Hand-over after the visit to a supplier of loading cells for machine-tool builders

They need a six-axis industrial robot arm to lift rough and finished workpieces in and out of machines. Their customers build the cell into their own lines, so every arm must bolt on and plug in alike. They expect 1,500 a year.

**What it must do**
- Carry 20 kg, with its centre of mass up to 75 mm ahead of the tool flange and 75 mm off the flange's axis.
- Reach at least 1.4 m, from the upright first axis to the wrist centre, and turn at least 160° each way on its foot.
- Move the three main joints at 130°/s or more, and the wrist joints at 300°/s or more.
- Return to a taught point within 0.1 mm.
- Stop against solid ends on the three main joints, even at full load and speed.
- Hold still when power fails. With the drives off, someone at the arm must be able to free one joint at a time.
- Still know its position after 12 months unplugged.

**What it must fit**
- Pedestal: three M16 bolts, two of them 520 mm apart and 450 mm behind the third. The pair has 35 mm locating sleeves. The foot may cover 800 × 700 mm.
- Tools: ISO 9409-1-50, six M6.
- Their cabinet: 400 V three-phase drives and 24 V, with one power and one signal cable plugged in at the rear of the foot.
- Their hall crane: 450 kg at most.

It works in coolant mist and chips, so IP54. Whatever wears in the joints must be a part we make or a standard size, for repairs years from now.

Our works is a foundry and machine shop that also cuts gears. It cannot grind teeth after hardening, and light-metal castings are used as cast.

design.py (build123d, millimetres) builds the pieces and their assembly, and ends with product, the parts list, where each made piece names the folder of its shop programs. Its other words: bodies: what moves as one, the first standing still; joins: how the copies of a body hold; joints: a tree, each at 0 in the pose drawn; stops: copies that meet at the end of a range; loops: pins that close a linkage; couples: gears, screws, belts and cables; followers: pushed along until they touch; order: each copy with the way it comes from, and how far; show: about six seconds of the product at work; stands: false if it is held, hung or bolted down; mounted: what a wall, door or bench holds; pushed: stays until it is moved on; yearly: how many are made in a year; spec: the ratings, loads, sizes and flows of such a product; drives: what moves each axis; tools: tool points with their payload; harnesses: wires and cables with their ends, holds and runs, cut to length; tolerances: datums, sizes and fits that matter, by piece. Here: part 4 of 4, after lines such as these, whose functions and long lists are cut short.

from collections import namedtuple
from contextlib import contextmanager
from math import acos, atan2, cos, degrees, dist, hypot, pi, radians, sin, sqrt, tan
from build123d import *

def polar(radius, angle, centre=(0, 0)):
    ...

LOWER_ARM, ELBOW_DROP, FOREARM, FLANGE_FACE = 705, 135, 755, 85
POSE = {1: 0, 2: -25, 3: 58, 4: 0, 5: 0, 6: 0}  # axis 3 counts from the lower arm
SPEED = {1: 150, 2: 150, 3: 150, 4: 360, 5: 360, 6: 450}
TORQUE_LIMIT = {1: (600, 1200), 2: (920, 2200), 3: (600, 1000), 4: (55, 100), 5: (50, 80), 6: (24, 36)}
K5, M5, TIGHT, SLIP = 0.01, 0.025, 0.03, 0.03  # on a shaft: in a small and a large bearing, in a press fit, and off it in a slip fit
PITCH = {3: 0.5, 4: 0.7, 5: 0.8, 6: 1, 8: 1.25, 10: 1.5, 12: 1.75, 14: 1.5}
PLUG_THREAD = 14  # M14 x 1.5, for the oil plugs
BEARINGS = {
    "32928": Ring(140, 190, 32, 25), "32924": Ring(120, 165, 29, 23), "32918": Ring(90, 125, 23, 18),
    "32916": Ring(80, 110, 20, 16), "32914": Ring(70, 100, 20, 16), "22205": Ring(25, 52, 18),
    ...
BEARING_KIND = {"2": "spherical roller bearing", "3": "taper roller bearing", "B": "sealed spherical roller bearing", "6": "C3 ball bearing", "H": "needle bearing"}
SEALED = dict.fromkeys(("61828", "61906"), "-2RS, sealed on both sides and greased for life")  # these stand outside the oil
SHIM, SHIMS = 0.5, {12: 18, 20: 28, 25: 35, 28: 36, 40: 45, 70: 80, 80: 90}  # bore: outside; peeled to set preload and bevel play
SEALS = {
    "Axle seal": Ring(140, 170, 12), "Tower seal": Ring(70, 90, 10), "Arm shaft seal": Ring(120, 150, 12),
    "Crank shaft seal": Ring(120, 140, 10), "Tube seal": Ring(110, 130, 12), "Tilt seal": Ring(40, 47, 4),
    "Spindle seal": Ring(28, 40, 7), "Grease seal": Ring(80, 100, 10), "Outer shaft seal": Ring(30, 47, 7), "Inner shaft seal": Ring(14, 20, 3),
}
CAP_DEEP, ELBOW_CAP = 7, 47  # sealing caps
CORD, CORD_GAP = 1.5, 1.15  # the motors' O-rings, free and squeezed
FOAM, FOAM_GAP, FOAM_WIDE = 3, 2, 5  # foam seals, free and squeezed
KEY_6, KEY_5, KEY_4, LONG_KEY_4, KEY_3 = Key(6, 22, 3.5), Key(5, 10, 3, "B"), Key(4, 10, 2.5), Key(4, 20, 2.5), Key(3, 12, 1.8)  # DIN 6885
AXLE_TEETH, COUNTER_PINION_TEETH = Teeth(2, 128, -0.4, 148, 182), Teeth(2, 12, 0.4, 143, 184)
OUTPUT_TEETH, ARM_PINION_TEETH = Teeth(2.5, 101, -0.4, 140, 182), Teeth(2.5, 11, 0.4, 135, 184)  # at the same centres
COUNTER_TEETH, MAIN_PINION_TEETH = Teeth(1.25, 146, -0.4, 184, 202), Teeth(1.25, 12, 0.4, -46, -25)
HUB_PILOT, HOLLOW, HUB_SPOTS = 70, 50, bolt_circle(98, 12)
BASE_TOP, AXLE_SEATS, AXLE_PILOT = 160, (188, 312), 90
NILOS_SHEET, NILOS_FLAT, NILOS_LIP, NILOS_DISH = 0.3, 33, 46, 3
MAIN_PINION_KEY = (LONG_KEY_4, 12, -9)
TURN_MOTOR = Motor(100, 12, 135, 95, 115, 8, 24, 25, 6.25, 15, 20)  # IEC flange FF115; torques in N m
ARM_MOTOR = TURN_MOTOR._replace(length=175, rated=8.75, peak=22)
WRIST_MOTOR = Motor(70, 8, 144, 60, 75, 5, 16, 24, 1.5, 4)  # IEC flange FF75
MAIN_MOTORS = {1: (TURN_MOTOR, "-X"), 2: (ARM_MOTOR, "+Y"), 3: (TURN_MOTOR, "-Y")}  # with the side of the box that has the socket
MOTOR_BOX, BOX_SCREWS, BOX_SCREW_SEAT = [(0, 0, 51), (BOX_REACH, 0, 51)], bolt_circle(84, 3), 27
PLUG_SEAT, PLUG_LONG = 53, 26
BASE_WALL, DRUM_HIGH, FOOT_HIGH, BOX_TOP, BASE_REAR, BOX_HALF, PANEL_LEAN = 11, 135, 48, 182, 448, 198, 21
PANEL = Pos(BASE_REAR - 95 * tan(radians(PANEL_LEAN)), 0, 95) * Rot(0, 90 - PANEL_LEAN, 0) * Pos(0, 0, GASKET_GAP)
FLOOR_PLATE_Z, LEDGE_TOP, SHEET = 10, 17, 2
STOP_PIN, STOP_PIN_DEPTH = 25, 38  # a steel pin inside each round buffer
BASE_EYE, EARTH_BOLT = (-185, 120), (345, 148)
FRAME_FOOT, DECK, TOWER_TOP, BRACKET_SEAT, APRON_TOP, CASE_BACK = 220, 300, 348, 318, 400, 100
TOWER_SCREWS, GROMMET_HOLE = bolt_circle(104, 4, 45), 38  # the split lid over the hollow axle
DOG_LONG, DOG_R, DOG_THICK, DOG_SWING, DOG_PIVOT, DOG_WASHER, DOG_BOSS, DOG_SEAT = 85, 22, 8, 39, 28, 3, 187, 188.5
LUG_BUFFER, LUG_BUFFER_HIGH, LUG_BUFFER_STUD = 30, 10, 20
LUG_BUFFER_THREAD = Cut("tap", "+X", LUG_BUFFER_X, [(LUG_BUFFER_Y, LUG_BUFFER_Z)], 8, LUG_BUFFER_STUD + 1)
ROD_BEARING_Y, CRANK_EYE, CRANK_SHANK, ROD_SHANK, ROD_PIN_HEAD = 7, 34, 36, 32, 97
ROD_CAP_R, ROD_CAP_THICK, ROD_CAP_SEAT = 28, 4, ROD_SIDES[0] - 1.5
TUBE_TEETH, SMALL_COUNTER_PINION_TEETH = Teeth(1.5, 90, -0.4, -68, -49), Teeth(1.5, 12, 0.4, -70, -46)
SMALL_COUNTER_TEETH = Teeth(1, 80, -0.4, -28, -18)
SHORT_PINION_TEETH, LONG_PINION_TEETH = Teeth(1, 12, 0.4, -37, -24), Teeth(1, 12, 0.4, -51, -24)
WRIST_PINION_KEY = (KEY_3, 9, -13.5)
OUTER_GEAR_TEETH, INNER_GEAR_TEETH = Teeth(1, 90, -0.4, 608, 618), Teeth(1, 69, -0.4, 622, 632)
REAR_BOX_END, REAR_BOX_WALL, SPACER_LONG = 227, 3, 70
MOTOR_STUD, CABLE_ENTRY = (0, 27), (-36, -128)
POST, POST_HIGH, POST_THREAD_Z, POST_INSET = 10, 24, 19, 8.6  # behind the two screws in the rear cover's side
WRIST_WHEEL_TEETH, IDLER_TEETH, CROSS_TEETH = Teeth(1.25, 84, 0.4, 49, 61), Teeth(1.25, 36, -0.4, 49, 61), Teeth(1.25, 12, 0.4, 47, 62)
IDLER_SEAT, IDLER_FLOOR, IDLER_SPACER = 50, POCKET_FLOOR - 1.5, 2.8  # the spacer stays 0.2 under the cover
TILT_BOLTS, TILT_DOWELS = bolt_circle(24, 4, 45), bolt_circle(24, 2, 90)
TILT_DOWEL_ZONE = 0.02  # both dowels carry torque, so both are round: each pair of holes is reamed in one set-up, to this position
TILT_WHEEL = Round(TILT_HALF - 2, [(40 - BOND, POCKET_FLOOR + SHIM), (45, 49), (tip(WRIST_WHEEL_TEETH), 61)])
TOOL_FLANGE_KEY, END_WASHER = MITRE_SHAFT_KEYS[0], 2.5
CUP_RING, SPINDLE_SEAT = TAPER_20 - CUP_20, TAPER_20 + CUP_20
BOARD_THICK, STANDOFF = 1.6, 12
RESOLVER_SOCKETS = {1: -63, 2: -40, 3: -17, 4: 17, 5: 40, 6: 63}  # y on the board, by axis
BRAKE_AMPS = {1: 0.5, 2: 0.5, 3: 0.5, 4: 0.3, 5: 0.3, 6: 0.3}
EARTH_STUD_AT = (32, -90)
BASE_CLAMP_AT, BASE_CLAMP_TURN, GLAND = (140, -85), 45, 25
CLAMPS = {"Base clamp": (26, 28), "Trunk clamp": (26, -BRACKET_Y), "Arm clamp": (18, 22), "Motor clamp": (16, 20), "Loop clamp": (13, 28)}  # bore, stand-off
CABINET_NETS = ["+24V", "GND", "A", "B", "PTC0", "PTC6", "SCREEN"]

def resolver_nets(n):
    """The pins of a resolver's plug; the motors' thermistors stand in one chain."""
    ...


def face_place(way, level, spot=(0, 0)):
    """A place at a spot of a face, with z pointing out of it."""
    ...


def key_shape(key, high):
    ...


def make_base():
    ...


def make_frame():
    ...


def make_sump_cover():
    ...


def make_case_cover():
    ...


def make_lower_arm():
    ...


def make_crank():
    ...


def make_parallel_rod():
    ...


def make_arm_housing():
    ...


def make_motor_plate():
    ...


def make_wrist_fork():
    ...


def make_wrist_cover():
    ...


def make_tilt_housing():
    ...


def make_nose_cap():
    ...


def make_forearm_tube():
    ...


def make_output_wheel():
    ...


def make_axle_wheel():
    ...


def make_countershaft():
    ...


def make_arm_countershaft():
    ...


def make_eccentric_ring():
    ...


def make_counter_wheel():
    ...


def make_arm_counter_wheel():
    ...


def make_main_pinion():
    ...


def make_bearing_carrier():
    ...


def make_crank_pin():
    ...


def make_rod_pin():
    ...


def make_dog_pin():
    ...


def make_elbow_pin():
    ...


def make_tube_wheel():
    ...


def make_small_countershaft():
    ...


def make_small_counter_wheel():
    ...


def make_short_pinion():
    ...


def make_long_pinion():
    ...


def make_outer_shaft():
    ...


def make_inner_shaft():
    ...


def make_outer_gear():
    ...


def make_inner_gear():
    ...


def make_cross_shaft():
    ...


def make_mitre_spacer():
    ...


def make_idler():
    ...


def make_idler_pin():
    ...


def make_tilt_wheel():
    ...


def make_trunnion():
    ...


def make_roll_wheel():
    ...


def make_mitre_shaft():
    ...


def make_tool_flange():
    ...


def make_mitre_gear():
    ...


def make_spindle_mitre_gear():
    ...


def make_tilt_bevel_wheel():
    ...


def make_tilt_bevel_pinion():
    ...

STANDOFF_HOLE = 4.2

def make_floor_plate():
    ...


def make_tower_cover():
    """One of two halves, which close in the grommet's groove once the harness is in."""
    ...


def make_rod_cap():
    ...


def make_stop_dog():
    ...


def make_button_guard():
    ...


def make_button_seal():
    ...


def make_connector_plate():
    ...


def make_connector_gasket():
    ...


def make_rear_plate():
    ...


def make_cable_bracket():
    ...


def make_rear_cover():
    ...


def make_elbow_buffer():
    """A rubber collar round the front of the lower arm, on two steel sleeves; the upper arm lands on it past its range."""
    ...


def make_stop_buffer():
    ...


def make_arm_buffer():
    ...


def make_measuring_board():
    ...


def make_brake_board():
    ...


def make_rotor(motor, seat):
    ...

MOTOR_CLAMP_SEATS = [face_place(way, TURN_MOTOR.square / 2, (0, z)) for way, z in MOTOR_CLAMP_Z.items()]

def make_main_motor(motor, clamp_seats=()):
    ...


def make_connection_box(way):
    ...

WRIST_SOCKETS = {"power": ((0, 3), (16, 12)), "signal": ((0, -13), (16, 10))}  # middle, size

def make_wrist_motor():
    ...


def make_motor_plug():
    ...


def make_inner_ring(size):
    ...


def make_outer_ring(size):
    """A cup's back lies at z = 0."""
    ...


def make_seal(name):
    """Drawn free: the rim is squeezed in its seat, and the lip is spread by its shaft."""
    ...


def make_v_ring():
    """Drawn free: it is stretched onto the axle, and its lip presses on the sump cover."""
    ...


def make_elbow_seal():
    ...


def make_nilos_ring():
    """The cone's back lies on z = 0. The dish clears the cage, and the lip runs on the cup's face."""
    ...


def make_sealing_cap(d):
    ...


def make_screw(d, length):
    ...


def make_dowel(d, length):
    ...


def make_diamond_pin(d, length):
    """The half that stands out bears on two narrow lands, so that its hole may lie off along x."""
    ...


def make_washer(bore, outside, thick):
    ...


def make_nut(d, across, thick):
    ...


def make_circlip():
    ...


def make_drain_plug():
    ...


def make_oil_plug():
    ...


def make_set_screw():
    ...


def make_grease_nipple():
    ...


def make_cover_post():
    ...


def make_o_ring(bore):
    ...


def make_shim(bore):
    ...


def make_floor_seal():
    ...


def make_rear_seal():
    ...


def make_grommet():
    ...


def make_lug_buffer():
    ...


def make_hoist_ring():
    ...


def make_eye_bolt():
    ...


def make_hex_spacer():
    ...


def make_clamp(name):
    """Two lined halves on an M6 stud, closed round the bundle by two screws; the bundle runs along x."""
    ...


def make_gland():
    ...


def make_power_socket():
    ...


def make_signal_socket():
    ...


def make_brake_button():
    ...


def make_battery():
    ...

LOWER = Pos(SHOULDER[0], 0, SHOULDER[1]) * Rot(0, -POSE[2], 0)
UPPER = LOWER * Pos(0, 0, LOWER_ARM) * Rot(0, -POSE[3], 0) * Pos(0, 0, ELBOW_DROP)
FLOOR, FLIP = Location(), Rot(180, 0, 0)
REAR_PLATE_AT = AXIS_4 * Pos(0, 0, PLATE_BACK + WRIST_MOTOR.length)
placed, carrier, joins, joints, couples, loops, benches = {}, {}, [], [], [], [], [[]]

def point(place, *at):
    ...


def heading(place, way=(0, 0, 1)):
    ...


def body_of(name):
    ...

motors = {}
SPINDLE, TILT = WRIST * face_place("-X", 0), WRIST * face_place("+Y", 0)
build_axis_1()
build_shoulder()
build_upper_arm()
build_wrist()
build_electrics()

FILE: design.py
# Supplies, all from the controller's cabinet, whose stop circuit opens the drives' contactors and drops RELEASE:
#   400 V three-phase from six drive stages, by the power socket: 4.3 A to motors 1 and 3, 6 A to motor 2, 1.5 A to motors 4 to 6,
#     each by a jacketed 600 V cable whose screen is earthed at both ends
#   RELEASE, 24 V 2.4 A, by the power socket and the brake board's diodes to the six brakes; +24VB feeds that board's buttons,
#     and in a power cut the release pack feeds +24VB and 0VB through the same socket
#   +24V, 0.3 A, by the signal socket and a fuse to the measuring board, which the 7.2 V battery keeps alive
#   PE, by the power socket: a wire each to the base, the connector plate and every motor
# Each resolver and thermistor reaches the measuring board by its own screened cable; the board answers over RS-485.

MOTOR_AMPS = {1: 4.3, 2: 6, 3: 4.3, 4: 1.5, 5: 1.5, 6: 1.5}
MOTOR_CABLES = {1.5: (0.5, 6.2), 4.3: (0.75, 6.9), 6: (1, 7.5)}  # by amps: mm2, diameter
PHASES = {"U": "brown", "V": "black", "W": "grey"}
# The trunk lies in one loose turn on the floor plate, which winds and unwinds as axis 1 turns: radius, angle, z
COIL = [(142, -75, 26), (138, -120, 24), (138, -165, 24), (138, -210, 24), (136, -255, 24), (125, -300, 24), (85, -335, 32), (25, -340, 75)]


def end_on(copy, by, place, *at, **more):
    return {"on": copy, "by": by, "at": point(place, *at), "out": heading(place), "row": heading(place, (1, 0, 0)), **more}


def clamped(piece, number=1):
    place = placed[piece][number - 1]
    return {"by": f"{piece}-{number}", "at": point(place, 0, 0, CLAMPS[piece][1]), "along": heading(place, (1, 0, 0))}


def sleeved(colour, *via):
    return {"via": list(via), "cover": f"{colour} sleeve"}


def arm_harness():
    ends = {
        "power": end_on("Connector plate-1", "heavy-duty 40", placed["Power socket"][0] * FLIP, 0, 0, 8, drawn="Power socket-1", amps=16),
        "earth": {"on": "Earth screw-1", "by": "ring M4", "at": point(PANEL, *EARTH_STUD_AT, 0), "out": heading(PANEL, (-1, 0, 0)), "row": heading(PANEL * FLIP)},
        "base earth": {"on": "Earth bolt-1", "by": "ring M8", "at": [*EARTH_BOLT, BOX_TOP - BASE_WALL], "out": [0, -1, 0], "row": [0, 0, -1]},
        "brake supply": {"board": "Brake board-1", "ref": "J1"},
        "brakes": {"board": "Brake board-1", "ref": "J2"},
    }
    holds = {
        "fan": {"at": [255, -15, 68], "along": [1, 0, 0]},
        "tower": {"by": "Grommet-1", "at": [0, 0, TOWER_TOP + SHEET / 2], "along": [0, 0, 1]},
        "base": clamped("Base clamp"), "trunk": clamped("Trunk clamp"), "side": clamped("Motor clamp"), "loop": clamped("Loop clamp"),
        "shoulder": clamped("Arm clamp"), "elbow": clamped("Arm clamp", 2),
        "gland": {"by": "Cable gland-1", "at": point(REAR_PLATE_AT, *CABLE_ENTRY, -5), "along": heading(REAR_PLATE_AT)},
    }
    runs = [
        ["power", 105, "earth"], ["power", 220, "base earth"], ["power", 115, "brake supply"],
        ["power", 160, "fan"], sleeved("black", "brakes", 195, "fan"), sleeved("black", "fan", 150, "base"),
        sleeved("black", "base", 1150, *[[*polar(r, angle), z] for r, angle, z in COIL], [0, 0, BASE_TOP], "tower", 36, "trunk"),
        sleeved("orange", "trunk", 155, "motor 1"),
        sleeved("orange", "trunk", 250, [60, -15, 440], "side"),
        sleeved("orange", "side", 150, [255, 5, 395], "loop", 497, [235, -170, 320], [180, -357, 350], "motor 2"),
        sleeved("orange", "side", 482, [250, 110, 365], [180, 327, 380], "motor 3"),
        sleeved("black", "trunk", 430, [-30, -20, 490], point(LOWER, -20, -37, 0), "shoulder"),
        sleeved("black", "shoulder", 505, point(LOWER, -60, -25, 400), "elbow"),
        sleeved("orange", "elbow", 285, point(UPPER, 5, -25, -ELBOW_DROP), "gland"),
        sleeved("black", "gland", 250, "motor 4"), ["gland", 230, "resolver 4"],
        sleeved("black", "gland", 195, "motor 5"), ["gland", 175, "resolver 5"],
        sleeved("black", "gland", 160, "motor 6"), ["gland", 145, "resolver 6"],
        *[["base", length, f"board {n}"] for n, length in zip(RESOLVER_SOCKETS, (135, 140, 150, 170, 190, 210))],
    ]
    wires = [["+24VB", "power.31", "brake supply.1", "AWG20 flex red", 2.4], ["RELEASE", "power.32", "brake supply.2", "AWG20 flex orange", 2.4],
             ["0VB", "power.33", "brake supply.3", "AWG20 flex blue", 2.4], ["PE", "power.34", "earth.1", "AWG16 flex green-yellow"],
             ["PE", "power.35", "base earth.1", "AWG16 flex green-yellow"]]
    cables = []
    for n, (unit, seat) in motors.items():
        plug, (mm2, across) = f"motor {n}", MOTOR_CABLES[MOTOR_AMPS[n]]
        ends[f"board {n}"] = {"board": "Measuring board-1", "ref": f"J{n}", "keyed": "numbered sleeve"}
        if n in MAIN_MOTORS:
            resolver, first = plug, 8
            ends[plug] = end_on(unit[0], "M23 17", placed["Motor plug"][n - 1], 0, 0, PLUG_LONG, drawn=f"Motor plug-{n}", keyed="numbered sleeve")
        else:
            resolver, first = f"resolver {n}", 1
            for name, by, (at, _) in zip((plug, resolver), ("Mini-Fit 2x4", "Micro-Fit 2x5"), WRIST_SOCKETS.values()):
                ends[name] = end_on(unit[0], by, seat, *at, WRIST_MOTOR.length + 3, fitted_in_place=True, keyed="numbered sleeve")
        cores = [*[(f"{phase}{n}", colour, MOTOR_AMPS[n]) for phase, colour in PHASES.items()], ("PE", "green-yellow", 0), ("PE", "screen", 0)]
        cables.append({"kind": f"4x{mm2} screened robot cable 600 V", "d": across, "from": "power", "to": plug,
                       "cores": [[net, str(5 * n - 5 + pin), str(pin), *core] for pin, (net, *core) in enumerate(cores, 1)]})
        wires += [[f"BRAKE{n}", f"brakes.{n}", f"{plug}.6", "AWG22 flex red", BRAKE_AMPS[n]],
                  ["0VB", f"brakes.{n + 6}", f"{plug}.7", "AWG22 flex blue", BRAKE_AMPS[n]]]
        cores = zip(resolver_nets(n), ("white", "brown", "green", "yellow", "grey", "pink", "blue", "red", "screen"))
        cables.append({"kind": "4x2x0.08 screened robot cable", "d": 4.5, "from": f"board {n}", "to": resolver,
                       "cores": [[net, str(1 + k), str(first + k), colour, 0.03] for k, (net, colour) in enumerate(cores)]})
    return {"name": "Arm", "after": "Motor plug-3", "ends": ends, "holds": holds, "runs": runs, "wires": wires, "cables": cables}


harnesses = [
    arm_harness(),
    {"name": "Signal lead", "after": "@floor plate",
     "ends": {"socket": end_on("Connector plate-1", "M23 12", placed["Signal socket"][0] * FLIP, 0, 0, 8, drawn="Signal socket-1"),
              "board": {"board": "Measuring board-1", "ref": "J7"}},
     "runs": [{"via": ["socket", 175, "board"], "cover": "twisted"}],
     "wires": [[net, f"socket.{pin}", f"board.{pin}", f"AWG24 {colour}", 0.3 if pin < 3 else 0.03]
               for pin, (net, colour) in enumerate(zip(CABINET_NETS, ("red", "black", "green", "yellow", "white", "brown", "grey")), 1)]},
    {"name": "Battery lead", "after": "Base clamp-1",
     "ends": {"pack": end_on("Battery-1", "lead", placed["Battery"][0] * face_place("+Y", 17, (0, 12))), "board": {"board": "Measuring board-1", "ref": "J8"}},
     "runs": [["pack", 65, "board"]],
     "wires": [["BAT", "pack.1", "board.1", "AWG24 red", 0.05], ["GND", "pack.2", "board.2", "AWG24 black", 0.05]]},
]

# ================================================================ Parts list

ORANGE = "#e8500f paint"
GEAR_STEEL, ALLOY_STEEL = "case-hardening steel 16MnCr5", "alloy steel 42CrMo4"
MADE = [
    ("cast iron", ORANGE, ["Base", "Sump cover", "Case cover"]),
    ("ductile iron", ORANGE, ["Frame", "Lower arm", "Crank", "Parallel rod", "Forearm tube", "Tilt housing", "Nose cap"]),
    ("aluminium A356", ORANGE, ["Arm housing", "Motor plate", "Wrist fork", "Wrist cover"]),
    (ALLOY_STEEL, "steel", ["Tube wheel", "Tilt wheel", "Crank pin", "Rod pin", "Dog pin", "Idler pin", "Trunnion", "Mitre shaft", "Outer shaft", "Inner shaft", "Tool flange"]),
    (ALLOY_STEEL, ORANGE, ["Elbow pin"]),
    (GEAR_STEEL, "steel", ["Output wheel", "Axle wheel", "Countershaft", "Arm countershaft", "Counter wheel", "Main pinion", "Small countershaft", "Small counter wheel",
                           "Short pinion", "Long pinion", "Outer gear", "Inner gear", "Cross shaft", "Idler", "Roll wheel",
                           "Mitre gear", "Spindle mitre gear", "Tilt bevel wheel", "Tilt bevel pinion"]),
    ("steel C45", "steel", ["Bearing carrier", "Mitre spacer", "Eccentric ring"]),
    ("structural steel S355", ORANGE, ["Stop dog", "Button guard", "Rod cap"]),
    ("steel DC01", ORANGE, ["Floor plate", "Connector plate", "Rear plate", "Cable bracket", "Tower cover"]),
    ("PC-ABS V0", "#e8500f plastic", ["Rear cover"]),
    ("rubber NBR", "#c9a36a rubber", ["Elbow buffer"]),
    ("rubber NBR", "black rubber", ["Stop buffer", "Arm buffer", "Connector gasket"]),
    ("foam", "black rubber", ["Button seal"]),
    ("FR4", "green plastic", ["Measuring board", "Brake board"]),
    (GEAR_STEEL, "steel", ["Arm counter wheel"]),
]


def thread(d, start, end, male=True, place=FLOOR, pitch=None):
    return {"male": male, "d": d, "pitch": pitch or PITCH[d], "from": point(place, 0, 0, start), "to": point(place, 0, 0, end)}


def box_threads(motor):
    return [thread(5, 0, -11, False, Pos(*spot, motor.length)) for spot in BOX_SCREWS]


def bought(name, finish="steel", material="steel", **more):
    return {"bought": name, "finish": finish, "material": material, **more}


pieces = {name: {"folder": name.lower().replace(" ", "_"), "material": material, "finish": finish} for material, finish, names in MADE for name in names}
for name in placed:
    kind, _, size = name.partition(" ")
    if kind == "Screw":  # the robot is painted as a whole, screw heads too
        pieces[name] = {"bought": "ISO4762 " + size + " 12.9" * (size in ("M10x80", "M8x25")), **({"finish": "#c8400c paint"} if size in ("M10x40", "M8x25", "M6x16", "M5x35", "M5x16", "M5x12", "M4x12") else {})}
    elif kind == "Dowel":
        pieces[name] = {"bought": "ISO2338 " + size}
    elif kind == "Diamond":
        pieces[name] = bought(f"hardened diamond locating {size}, straight shank, head {SLIP} under size")
for key in (KEY_6, KEY_5, KEY_4, LONG_KEY_4, KEY_3):
    pieces[f"Key {key.width}x{key.length}"] = bought(f"parallel key DIN 6885 {key.form} {key.width}x{key.width}x{key.length}")
for bore, outside in SHIMS.items():
    pieces[f"Shim {bore}"] = bought(f"laminated shim ring {bore} x {outside} x {SHIM}")
for motor in (TURN_MOTOR, WRIST_MOTOR):
    pieces[f"O ring {motor.pilot}"] = bought(f"ORING {motor.pilot}x{CORD}", "black rubber", "rubber NBR")
for size, ring in BEARINGS.items():
    for part in ("outer", "inner"):
        pieces[f"Bearing {size} {part}"] = bought("{} {}, {} x {} x {}".format(BEARING_KIND[size[0]], size + SEALED.get(size, ""), *ring))
for name, ring in SEALS.items():
    pieces[name] = bought("radial shaft seal NBR {} x {} x {}".format(*ring), "black rubber", "rubber NBR")
for number in MAIN_MOTORS:
    pieces[f"Axis {number} box"] = bought(f"connection box {number} with gasket and M23 socket, from the motors' supplier", ORANGE, "aluminium", grams=600)
for name, motor, rating, grams, threads in (
    ("Axis 1 motor", TURN_MOTOR, "1.8 kW 4.3 A, up to 3300 rpm, tapped for clamps", 6700, box_threads(TURN_MOTOR) + [thread(6, 0, -12, False, seat) for seat in MOTOR_CLAMP_SEATS]),
    ("Axis 2 motor", ARM_MOTOR, "2.5 kW 6 A, up to 3000 rpm", 8900, box_threads(ARM_MOTOR)),
    ("Axis 3 motor", TURN_MOTOR, "1.8 kW 4.3 A, up to 3300 rpm", 6700, box_threads(TURN_MOTOR)),
    ("Wrist motor", WRIST_MOTOR, "0.5 kW 1.5 A", 2800, [thread(5, 0, -10, False, Pos(*MOTOR_STUD, WRIST_MOTOR.length))]),
):
    sold_as = f"AC servo motor 400 V {rating}, {motor.rated} N m, with resolver, thermistor, shaft seal and 24 V brake"
    pieces[name] = bought(sold_as, ORANGE, "aluminium", grams=0.75 * grams, threads=threads)
    pieces[name + " rotor"] = bought(sold_as, grams=0.25 * grams)
for name, (bore, reach) in CLAMPS.items():
    pieces[name] = bought(f"two-part rubber-lined cable clamp {bore} mm on an M6 stud, {reach} high", "zinc steel", threads=[thread(6, 0, -9)])
pieces.update({
    "V ring": bought("V-ring seal NBR 140", "black rubber", "rubber NBR"),
    "Elbow seal": bought("V-ring seal NBR 38, narrow", "black rubber", "rubber NBR"),
    "Countershaft seal": bought(f"Nilos sealing ring 30204 AV, of sheet {NILOS_SHEET}", "zinc steel"),
    "Shaft cap": bought(f"steel-cored sealing cap NBR {HOLLOW} x {CAP_DEEP}", "black rubber", "rubber NBR"),
    "Elbow cap": bought(f"steel-cored sealing cap NBR {ELBOW_CAP} x {CAP_DEEP}", "black rubber", "rubber NBR"),
    "Floor seal": bought(f"self-adhesive EPDM foam strip {FOAM_WIDE} x {FOAM}, cut to the groove", "black rubber", "foam"),
    "Rear seal": bought(f"self-adhesive EPDM foam strip {FOAM_WIDE} x {FOAM}, cut to the rim", "black rubber", "foam"),
    "Grommet": bought(f"split sealing grommet for a hole of {GROMMET_HOLE}, potted between the wires with polyurethane", "black rubber", "rubber NBR"),
    "Oil plug": bought("taper screw plug DIN 906 M14 x 1.5", ORANGE, threads=[thread(PLUG_THREAD, 0, -8)]),
    "Drain plug": bought("magnetic screw plug DIN 908 M14 x 1.5 with sealing ring", "zinc steel", threads=[thread(PLUG_THREAD, 0, -10.5)]),
    "Set screw": bought("set screw with cone point ISO 4027 M5 x 12", "blackened steel", threads=[thread(5, 0, -10)]),
    "Grease nipple": bought("grease nipple DIN 71412 A M6", "zinc steel", threads=[thread(6, 0, -5.5)]),
    "Cover post": bought(f"spacer pillar {POST} x {POST_HIGH}, tapped M4 in its end and across", "zinc steel",
                         threads=[thread(4, 0, 11, False), thread(4, POST / 2, -POST / 2, False, face_place("+X", 0, (0, POST_THREAD_Z)))]),
    "Hoist ring": bought("swivel hoist ring M12, 500 kg", "zinc steel", threads=[thread(12, 0, -17)]),
    "Eye bolt": bought("eye bolt DIN 580 M8", "zinc steel", threads=[thread(8, 0, -13)]),
    "Earth bolt": {"bought": "ISO4762 M8x20"},
    "Earth screw": {"bought": "ISO4762 M4x5"},
    "Nut M6": {"bought": "ISO4032 M6"},
    "Nut M8": {"bought": "ISO4032 M8"},
    "Sealing washer": {"bought": "NYLON M5"},
    "Standoff": {"bought": f"STANDOFF M3x{STANDOFF}"},
    "Rod washer": bought(f"spacer ring 25 x {ROD_SHANK} x {ROD_BEARING_Y - ROD_CAP_SEAT}"),
    "Dog washer": bought(f"support washer {DOG_PIVOT} x 40 x {DOG_WASHER}"),
    "Cup ring": bought(f"spacer ring 41 x 46.8 x {CUP_RING}, ground to its bearing pair"),
    "Spindle shim": bought("shim ring 15 x 28 x 1"),
    "Spindle washer": bought(f"shaft end washer 5.3 x 20 x {END_WASHER}"),
    "Idler spacer": bought(f"spacer ring 12 x 17 x {IDLER_SPACER}"),

    "Lug buffer": bought(f"polyurethane stop buffer {LUG_BUFFER} x {LUG_BUFFER_HIGH}, 90 Shore A, on a steel plate with a stud M8 x {LUG_BUFFER_STUD}",
                         "black rubber", "TPU", threads=[thread(LUG_BUFFER_THREAD.d, 0, -LUG_BUFFER_STUD)]),
    "Buffer sleeve": bought("spacer sleeve 6.2 x 8 x 7", "zinc steel"),
    "Circlip": bought("circlip DIN 471 28 x 1.5", "blackened steel", "spring steel", flexible=True),
    "Hex spacer": bought(f"hexagon spacer M5 x {SPACER_LONG}, male and female", "zinc steel", threads=[thread(5, 0, -9), thread(5, SPACER_LONG, SPACER_LONG - 12, False)]),
    "Cable gland": bought(f"cable gland M{GLAND} x 1.5 with a multiple seal", "#3c5068 plastic", "PA6", threads=[thread(GLAND, 0, -8, pitch=1.5)]),
    "Gland nut": bought(f"gland lock nut M{GLAND} x 1.5", "black plastic", "PA6", threads=[thread(GLAND, 0, 5, False, pitch=1.5)]),
    "Motor plug": bought("hybrid motor plug M23, 17 poles, 630 V, keyed", ORANGE, "zinc", grams=60),
    "Power socket": bought("heavy-duty bulkhead socket, 40 poles, 500 V 16 A, with flange gasket", "dark grey paint", "aluminium", grams=260),
    "Signal socket": bought("M23 bulkhead socket, 12 poles, with flange gasket", "dark grey paint", "zinc", grams=70),
    "Brake button": bought("sealed push button 12 x 12 for boards, 24 V 1 A", "black plastic", "PA6", grams=3),
    "Battery": bought("primary lithium battery pack 7.2 V 2.6 Ah with fuse, diode and lead", "blue plastic", "ABS", grams=60),
})

RATIO = {1: AXLE_TEETH.count / COUNTER_PINION_TEETH.count * COUNTER_TEETH.count / MAIN_PINION_TEETH.count}
RATIO[2] = RATIO[3] = OUTPUT_TEETH.count / ARM_PINION_TEETH.count * COUNTER_TEETH.count / MAIN_PINION_TEETH.count
RATIO[4] = TUBE_TEETH.count / SMALL_COUNTER_PINION_TEETH.count * SMALL_COUNTER_TEETH.count / SHORT_PINION_TEETH.count
RATIO[5] = WRIST_WHEEL_TEETH.count / CROSS_TEETH.count * OUTER_GEAR_TEETH.count / LONG_PINION_TEETH.count
RATIO[6] = WRIST_WHEEL_TEETH.count / CROSS_TEETH.count * INNER_GEAR_TEETH.count / SHORT_PINION_TEETH.count


def drive(number, motor, share, **more):
    """share: what gear losses leave of the motor's torque."""
    rated, peak = [min(round(torque * RATIO[number] * share), limit) for torque, limit in zip((motor.rated, motor.peak), TORQUE_LIMIT[number])]
    return {"joint": f"axis {number}", "by": motors[number][0], "rated": rated, "peak": peak, "speed": SPEED[number], "brake": True, **more}


def tilt_dowel_holes(way, level):
    return {"features": [{"at": point(face_place(way, level, spot)), "position": TILT_DOWEL_ZONE} for spot in TILT_DOWELS]}


def move(seconds, *angles):
    return {"move": {f"axis {number}": angle for number, angle in zip(POSE, angles)}, "seconds": seconds}


def copies(piece, shape):
    return [place * shape for place in placed[piece]]


if __name__ == "__main__":
    assembly = Compound(children=[
        *copies("Base", make_base()),  # Base
        *copies("Dowel 10x24", make_dowel(10, 24)),  # Dowel 10x24
        *copies("Earth bolt", make_screw(8, 20)),  # Earth bolt
        *copies("Nut M8", make_nut(8, 13, 6.8)),  # Nut M8
        *copies("Frame", make_frame()),  # Frame
        *copies("Oil plug", make_oil_plug()),  # Oil plug
        *copies("Bearing 32914 outer", make_outer_ring("32914")),  # Bearing 32914 outer
        *copies("Bearing 32914 inner", make_inner_ring("32914")),  # Bearing 32914 inner
        *copies("Bearing 30204 outer", make_outer_ring("30204")),  # Bearing 30204 outer
        *copies("Bearing 30204 inner", make_inner_ring("30204")),  # Bearing 30204 inner
        *copies("Countershaft", make_countershaft()),  # Countershaft
        *copies("Arm countershaft", make_arm_countershaft()),  # Arm countershaft
        *copies("Eccentric ring", make_eccentric_ring()),  # Eccentric ring
        *copies("Key 6x22", key_shape(KEY_6, 6)),  # Key 6x22
        *copies("Counter wheel", make_counter_wheel()),  # Counter wheel
        *copies("Arm counter wheel", make_arm_counter_wheel()),  # Arm counter wheel
        *copies("Shim 20", make_shim(20)),  # Shim 20
        *copies("Countershaft seal", make_nilos_ring()),  # Countershaft seal
        *copies("Axle wheel", make_axle_wheel()),  # Axle wheel
        *copies("Shim 70", make_shim(70)),  # Shim 70
        *copies("Tower seal", make_seal("Tower seal")),  # Tower seal
        *copies("Grease seal", make_seal("Grease seal")),  # Grease seal
        *copies("Grease nipple", make_grease_nipple()),  # Grease nipple
        *copies("Dowel 8x20", make_dowel(8, 20)),  # Dowel 8x20
        *copies("Diamond pin 8x20", make_diamond_pin(8, 20)),  # Diamond pin 8x20
        *copies("Sump cover", make_sump_cover()),  # Sump cover
        *copies("Axle seal", make_seal("Axle seal")),  # Axle seal
        *copies("Bearing 32928 outer", make_outer_ring("32928")),  # Bearing 32928 outer
        *copies("Bearing 32928 inner", make_inner_ring("32928")),  # Bearing 32928 inner
        *copies("Screw M8x25", make_screw(8, 25)),  # Screw M8x25
        *copies("Drain plug", make_drain_plug()),  # Drain plug
        *copies("V ring", make_v_ring()),  # V ring
        *copies("Screw M12x50", make_screw(12, 50)),  # Screw M12x50
        *copies("Tower cover", make_tower_cover()),  # Tower cover
        *copies("Screw M4x10", make_screw(4, 10)),  # Screw M4x10
        *copies("Cable bracket", make_cable_bracket()),  # Cable bracket
        *copies("Trunk clamp", make_clamp("Trunk clamp")),  # Trunk clamp
        *copies("Nut M6", make_nut(6, 10, 5.2)),  # Nut M6
        *copies("Screw M6x16", make_screw(6, 16)),  # Screw M6x16
        *copies("Screw M6x10", make_screw(6, 10)),  # Screw M6x10
        *copies("Axis 1 motor", make_main_motor(TURN_MOTOR, MOTOR_CLAMP_SEATS)),  # Axis 1 motor
        *copies("Axis 1 box", make_connection_box(MAIN_MOTORS[1][1])),  # Axis 1 box
        *copies("Axis 1 motor rotor", make_rotor(TURN_MOTOR, MAIN_PINION_KEY)),  # Axis 1 motor rotor
        *copies("O ring 95", make_o_ring(95)),  # O ring 95
        *copies("Main pinion", make_main_pinion()),  # Main pinion
        *copies("Key 4x20", key_shape(LONG_KEY_4, 4)),  # Key 4x20
        *copies("Motor clamp", make_clamp("Motor clamp")),  # Motor clamp
        *copies("Loop clamp", make_clamp("Loop clamp")),  # Loop clamp
        *copies("Stop buffer", make_stop_buffer()),  # Stop buffer
        *copies("Dowel 25x90", make_dowel(STOP_PIN, 90)),  # Dowel 25x90
        *copies("Stop dog", make_stop_dog()),  # Stop dog
        *copies("Dog pin", make_dog_pin()),  # Dog pin
        *copies("Dog washer", make_washer(DOG_PIVOT, 40, DOG_WASHER)),  # Dog washer
        *copies("Dowel 16x30", make_dowel(16, 30)),  # Dowel 16x30
        *copies("Dowel 25x70", make_dowel(STOP_PIN, 70)),  # Dowel 25x70
        *copies("Arm buffer", make_arm_buffer()),  # Arm buffer
        *copies("Eye bolt", make_eye_bolt()),  # Eye bolt
        *copies("Lower arm", make_lower_arm()),  # Lower arm
        *copies("Bearing 61828 outer", make_outer_ring("61828")),  # Bearing 61828 outer
        *copies("Bearing 61828 inner", make_inner_ring("61828")),  # Bearing 61828 inner
        *copies("Elbow cap", make_sealing_cap(ELBOW_CAP)),  # Elbow cap
        *copies("Bearing 22205 outer", make_outer_ring("22205")),  # Bearing 22205 outer
        *copies("Bearing 22205 inner", make_inner_ring("22205")),  # Bearing 22205 inner
        *copies("Arm clamp", make_clamp("Arm clamp")),  # Arm clamp
        *copies("Elbow buffer", make_elbow_buffer()),  # Elbow buffer
        *copies("Buffer sleeve", make_washer(6.2, 8, 7)),  # Buffer sleeve
        *copies("Lug buffer", make_lug_buffer()),  # Lug buffer
        *copies("Arm shaft seal", make_seal("Arm shaft seal")),  # Arm shaft seal
        *copies("Bearing 32924 outer", make_outer_ring("32924")),  # Bearing 32924 outer
        *copies("Bearing 32924 inner", make_inner_ring("32924")),  # Bearing 32924 inner
        *copies("Output wheel", make_output_wheel()),  # Output wheel
        *copies("Shaft cap", make_sealing_cap(HOLLOW)),  # Shaft cap
        *copies("Screw M10x80", make_screw(10, 80)),  # Screw M10x80
        *copies("Case cover", make_case_cover()),  # Case cover
        *copies("Screw M10x40", make_screw(10, 40)),  # Screw M10x40
        *copies("Axis 2 motor", make_main_motor(ARM_MOTOR)),  # Axis 2 motor
        *copies("Axis 2 box", make_connection_box(MAIN_MOTORS[2][1])),  # Axis 2 box
        *copies("Axis 2 motor rotor", make_rotor(ARM_MOTOR, MAIN_PINION_KEY)),  # Axis 2 motor rotor
        *copies("Hoist ring", make_hoist_ring()),  # Hoist ring
        *copies("Bearing carrier", make_bearing_carrier()),  # Bearing carrier
        *copies("Crank shaft seal", make_seal("Crank shaft seal")),  # Crank shaft seal
        *copies("Crank", make_crank()),  # Crank
        *copies("Rod cap", make_rod_cap()),  # Rod cap
        *copies("Parallel rod", make_parallel_rod()),  # Parallel rod
        *copies("Bearing BS2 2205 outer", make_outer_ring("BS2 2205")),  # Bearing BS2 2205 outer
        *copies("Bearing BS2 2205 inner", make_inner_ring("BS2 2205")),  # Bearing BS2 2205 inner
        *copies("Crank pin", make_crank_pin()),  # Crank pin
        *copies("Rod washer", make_washer(25.1, ROD_SHANK, ROD_BEARING_Y - ROD_CAP_SEAT)),  # Rod washer
        *copies("Screw M10x16", make_screw(10, 16)),  # Screw M10x16
        *copies("Axis 3 motor", make_main_motor(TURN_MOTOR)),  # Axis 3 motor
        *copies("Axis 3 box", make_connection_box(MAIN_MOTORS[3][1])),  # Axis 3 box
        *copies("Axis 3 motor rotor", make_rotor(TURN_MOTOR, MAIN_PINION_KEY)),  # Axis 3 motor rotor
        *copies("Arm housing", make_arm_housing()),  # Arm housing
        *copies("Bearing 32918 outer", make_outer_ring("32918")),  # Bearing 32918 outer
        *copies("Bearing 32918 inner", make_inner_ring("32918")),  # Bearing 32918 inner
        *copies("Tube seal", make_seal("Tube seal")),  # Tube seal
        *copies("Bearing 32916 outer", make_outer_ring("32916")),  # Bearing 32916 outer
        *copies("Bearing 32916 inner", make_inner_ring("32916")),  # Bearing 32916 inner
        *copies("Bearing 6001 outer", make_outer_ring("6001")),  # Bearing 6001 outer
        *copies("Bearing 6001 inner", make_inner_ring("6001")),  # Bearing 6001 inner
        *copies("Forearm tube", make_forearm_tube()),  # Forearm tube
        *copies("Bearing 61906 outer", make_outer_ring("61906")),  # Bearing 61906 outer
        *copies("Bearing 61906 inner", make_inner_ring("61906")),  # Bearing 61906 inner
        *copies("Outer shaft", make_outer_shaft()),  # Outer shaft
        *copies("Outer shaft seal", make_seal("Outer shaft seal")),  # Outer shaft seal
        *copies("Inner shaft seal", make_seal("Inner shaft seal")),  # Inner shaft seal
        *copies("Bearing HK1412 outer", make_outer_ring("HK1412")),  # Bearing HK1412 outer
        *copies("Bearing HK1412 inner", make_inner_ring("HK1412")),  # Bearing HK1412 inner
        *copies("Shim 28", make_shim(28)),  # Shim 28
        *copies("Key 4x10", key_shape(KEY_4, 4)),  # Key 4x10
        *copies("Dowel 5x16", make_dowel(5, 16)),  # Dowel 5x16
        *copies("Diamond pin 5x16", make_diamond_pin(5, 16)),  # Diamond pin 5x16
        *copies("Shim 80", make_shim(80)),  # Shim 80
        *copies("Tube wheel", make_tube_wheel()),  # Tube wheel
        *copies("Screw M6x25", make_screw(6, 25)),  # Screw M6x25
        *copies("Outer gear", make_outer_gear()),  # Outer gear
        *copies("Circlip", make_circlip()),  # Circlip
        *copies("Inner shaft", make_inner_shaft()),  # Inner shaft
        *copies("Inner gear", make_inner_gear()),  # Inner gear
        *copies("Small countershaft", make_small_countershaft()),  # Small countershaft
        *copies("Small counter wheel", make_small_counter_wheel()),  # Small counter wheel
        *copies("Motor plate", make_motor_plate()),  # Motor plate
        *copies("Screw M5x35", make_screw(5, 35)),  # Screw M5x35
        *copies("Wrist motor", make_wrist_motor()),  # Wrist motor
        *copies("Wrist motor rotor", make_rotor(WRIST_MOTOR, WRIST_PINION_KEY)),  # Wrist motor rotor
        *copies("O ring 60", make_o_ring(60)),  # O ring 60
        *copies("Short pinion", make_short_pinion()),  # Short pinion
        *copies("Key 3x12", key_shape(KEY_3, 3)),  # Key 3x12
        *copies("Screw M5x16", make_screw(5, 16)),  # Screw M5x16
        *copies("Long pinion", make_long_pinion()),  # Long pinion
        *copies("Tilt bevel pinion", make_tilt_bevel_pinion()),  # Tilt bevel pinion
        *copies("Shim 12", make_shim(12)),  # Shim 12
        *copies("Mitre gear", make_mitre_gear()),  # Mitre gear
        *copies("Elbow seal", make_elbow_seal()),  # Elbow seal
        *copies("Elbow pin", make_elbow_pin()),  # Elbow pin
        *copies("Shim 25", make_shim(25)),  # Shim 25
        *copies("Rod pin", make_rod_pin()),  # Rod pin
        *copies("Rear plate", make_rear_plate()),  # Rear plate
        *copies("Cable gland", make_gland()),  # Cable gland
        *copies("Gland nut", make_nut(GLAND, 32, 5)),  # Gland nut
        *copies("Cover post", make_cover_post()),  # Cover post
        *copies("Hex spacer", make_hex_spacer()),  # Hex spacer
        *copies("Wrist fork", make_wrist_fork()),  # Wrist fork
        *copies("Tilt seal", make_seal("Tilt seal")),  # Tilt seal
        *copies("Bearing 61808 outer", make_outer_ring("61808")),  # Bearing 61808 outer
        *copies("Bearing 61808 inner", make_inner_ring("61808")),  # Bearing 61808 inner
        *copies("Tilt housing", make_tilt_housing()),  # Tilt housing
        *copies("Bearing 698 outer", make_outer_ring("698")),  # Bearing 698 outer
        *copies("Bearing 698 inner", make_inner_ring("698")),  # Bearing 698 inner
        *copies("Tool flange", make_tool_flange()),  # Tool flange
        *copies("Nose cap", make_nose_cap()),  # Nose cap
        *copies("Spindle seal", make_seal("Spindle seal")),  # Spindle seal
        *copies("Cup ring", make_washer(41, 46.8, CUP_RING)),  # Cup ring
        *copies("Spindle shim", make_washer(15.1, 28, 1)),  # Spindle shim
        *copies("Key 5x10", key_shape(KEY_5, 5)),  # Key 5x10
        *copies("Spindle mitre gear", make_spindle_mitre_gear()),  # Spindle mitre gear
        *copies("Spindle washer", make_washer(5.3, 20, END_WASHER)),  # Spindle washer
        *copies("Screw M5x10", make_screw(5, 10)),  # Screw M5x10
        *copies("Screw M4x16", make_screw(4, 16)),  # Screw M4x16
        *copies("Tilt wheel", make_tilt_wheel()),  # Tilt wheel
        *copies("Shim 40", make_shim(40)),  # Shim 40
        *copies("Mitre shaft", make_mitre_shaft()),  # Mitre shaft
        *copies("Roll wheel", make_roll_wheel()),  # Roll wheel
        *copies("Trunnion", make_trunnion()),  # Trunnion
        *copies("Bearing 6002 outer", make_outer_ring("6002")),  # Bearing 6002 outer
        *copies("Bearing 6002 inner", make_inner_ring("6002")),  # Bearing 6002 inner
        *copies("Set screw", make_set_screw()),  # Set screw
        *copies("Tilt bevel wheel", make_tilt_bevel_wheel()),  # Tilt bevel wheel
        *copies("Cross shaft", make_cross_shaft()),  # Cross shaft
        *copies("Idler pin", make_idler_pin()),  # Idler pin
        *copies("Idler", make_idler()),  # Idler
        *copies("Bearing 6201 outer", make_outer_ring("6201")),  # Bearing 6201 outer
        *copies("Bearing 6201 inner", make_inner_ring("6201")),  # Bearing 6201 inner
        *copies("Idler spacer", make_washer(12.1, 17, IDLER_SPACER)),  # Idler spacer
        *copies("Dowel 4x12", make_dowel(4, 12)),  # Dowel 4x12
        *copies("Diamond pin 4x12", make_diamond_pin(4, 12)),  # Diamond pin 4x12
        *copies("Wrist cover", make_wrist_cover()),  # Wrist cover
        *copies("Screw M4x12", make_screw(4, 12)),  # Screw M4x12
        *copies("Mitre spacer", make_mitre_spacer()),  # Mitre spacer
        *copies("Connector gasket", make_connector_gasket()),  # Connector gasket
        *copies("Floor seal", make_floor_seal()),  # Floor seal
        *copies("Floor plate", make_floor_plate()),  # Floor plate
        *copies("Standoff", make_washer(3, STANDOFF_HOLE, STANDOFF)),  # Standoff
        *copies("Measuring board", make_measuring_board()),  # Measuring board
        *copies("Screw M3x8", make_screw(3, 8)),  # Screw M3x8
        *copies("Battery", make_battery()),  # Battery
        *copies("Base clamp", make_clamp("Base clamp")),  # Base clamp
        *copies("Screw M5x12", make_screw(5, 12)),  # Screw M5x12
        *copies("Motor plug", make_motor_plug()),  # Motor plug
        *copies("Grommet", make_grommet()),  # Grommet
        *copies("Connector plate", make_connector_plate()),  # Connector plate
        *copies("Brake board", make_brake_board()),  # Brake board
        *copies("Brake button", make_brake_button()),  # Brake button
        *copies("Button seal", make_button_seal()),  # Button seal
        *copies("Button guard", make_button_guard()),  # Button guard
        *copies("Power socket", make_power_socket()),  # Power socket
        *copies("Signal socket", make_signal_socket()),  # Signal socket
        *copies("Earth screw", make_screw(4, 5)),  # Earth screw
        *copies("Rear seal", make_rear_seal()),  # Rear seal
        *copies("Rear cover", make_rear_cover()),  # Rear cover
        *copies("Sealing washer", make_washer(5.3, 10, 1)),  # Sealing washer
    ])

product = {
    "name": "Six-axis industrial robot arm, IRB 2400/16",
    "yearly": 1500,
    "pieces": pieces,
    "bodies": {body: [name for name in carrier if body_of(name) == body] for body in dict.fromkeys(map(body_of, carrier))},
    "joins": joins,
    "joints": joints,
    "stops": [{"joint": "stop dog", "at": side * DOG_SWING, "between": ["Stop dog-1", f"Dowel 16x30-{k}"]} for k, side in enumerate((1, -1), 1)],
    "followers": [{"joint": "stop dog", "between": ["Stop dog-1", "Stop buffer-1"], "pushed": True}],
    "loops": loops,
    "couples": couples,
    "drives": [
        drive(1, TURN_MOTOR, 0.95), drive(2, ARM_MOTOR, 0.95), drive(3, TURN_MOTOR, 0.95, **{"with": "axis 2"}),
        drive(4, WRIST_MOTOR, 0.95), drive(5, WRIST_MOTOR, 0.88, **{"with": "axis 4"}),
        drive(6, WRIST_MOTOR, 0.85, **{"with": "axis 5"}),  # motor 6 turns with axis 4 as well
    ],
    "tools": [{"on": "Tool flange-1", "at": point(SPINDLE, 0, 0, FLANGE_FACE), "payload_kg": 20}],
    "tolerances": {"Tilt wheel": tilt_dowel_holes("+Z", TILT_WHEEL.start + 4), "Tilt housing": tilt_dowel_holes("+Y", TILT_WHEEL.start - 4)},
    "harnesses": harnesses,
    "order": benches[0],
    "show": [
        move(1.2, -50, 45, -50, 0, -60, 0),
        move(0.9, -50, 75, -53, 0, -35, 90),
        move(0.9, -50, 35, -68, 0, -90, 90),
        move(1.6, 60, 55, -75, 120, 45, -180),
        move(1.4, 0, 0, 0, 0, 0, 0),
    ],
    "stands": False,  # it is bolted down, and works behind a fence
    "mounted": ["Base-1"],
    "spec": {"grams": 380000, "volts": 400, "ip": 54, "mates": [["Tool flange-1", "PCD 50"]]},
}
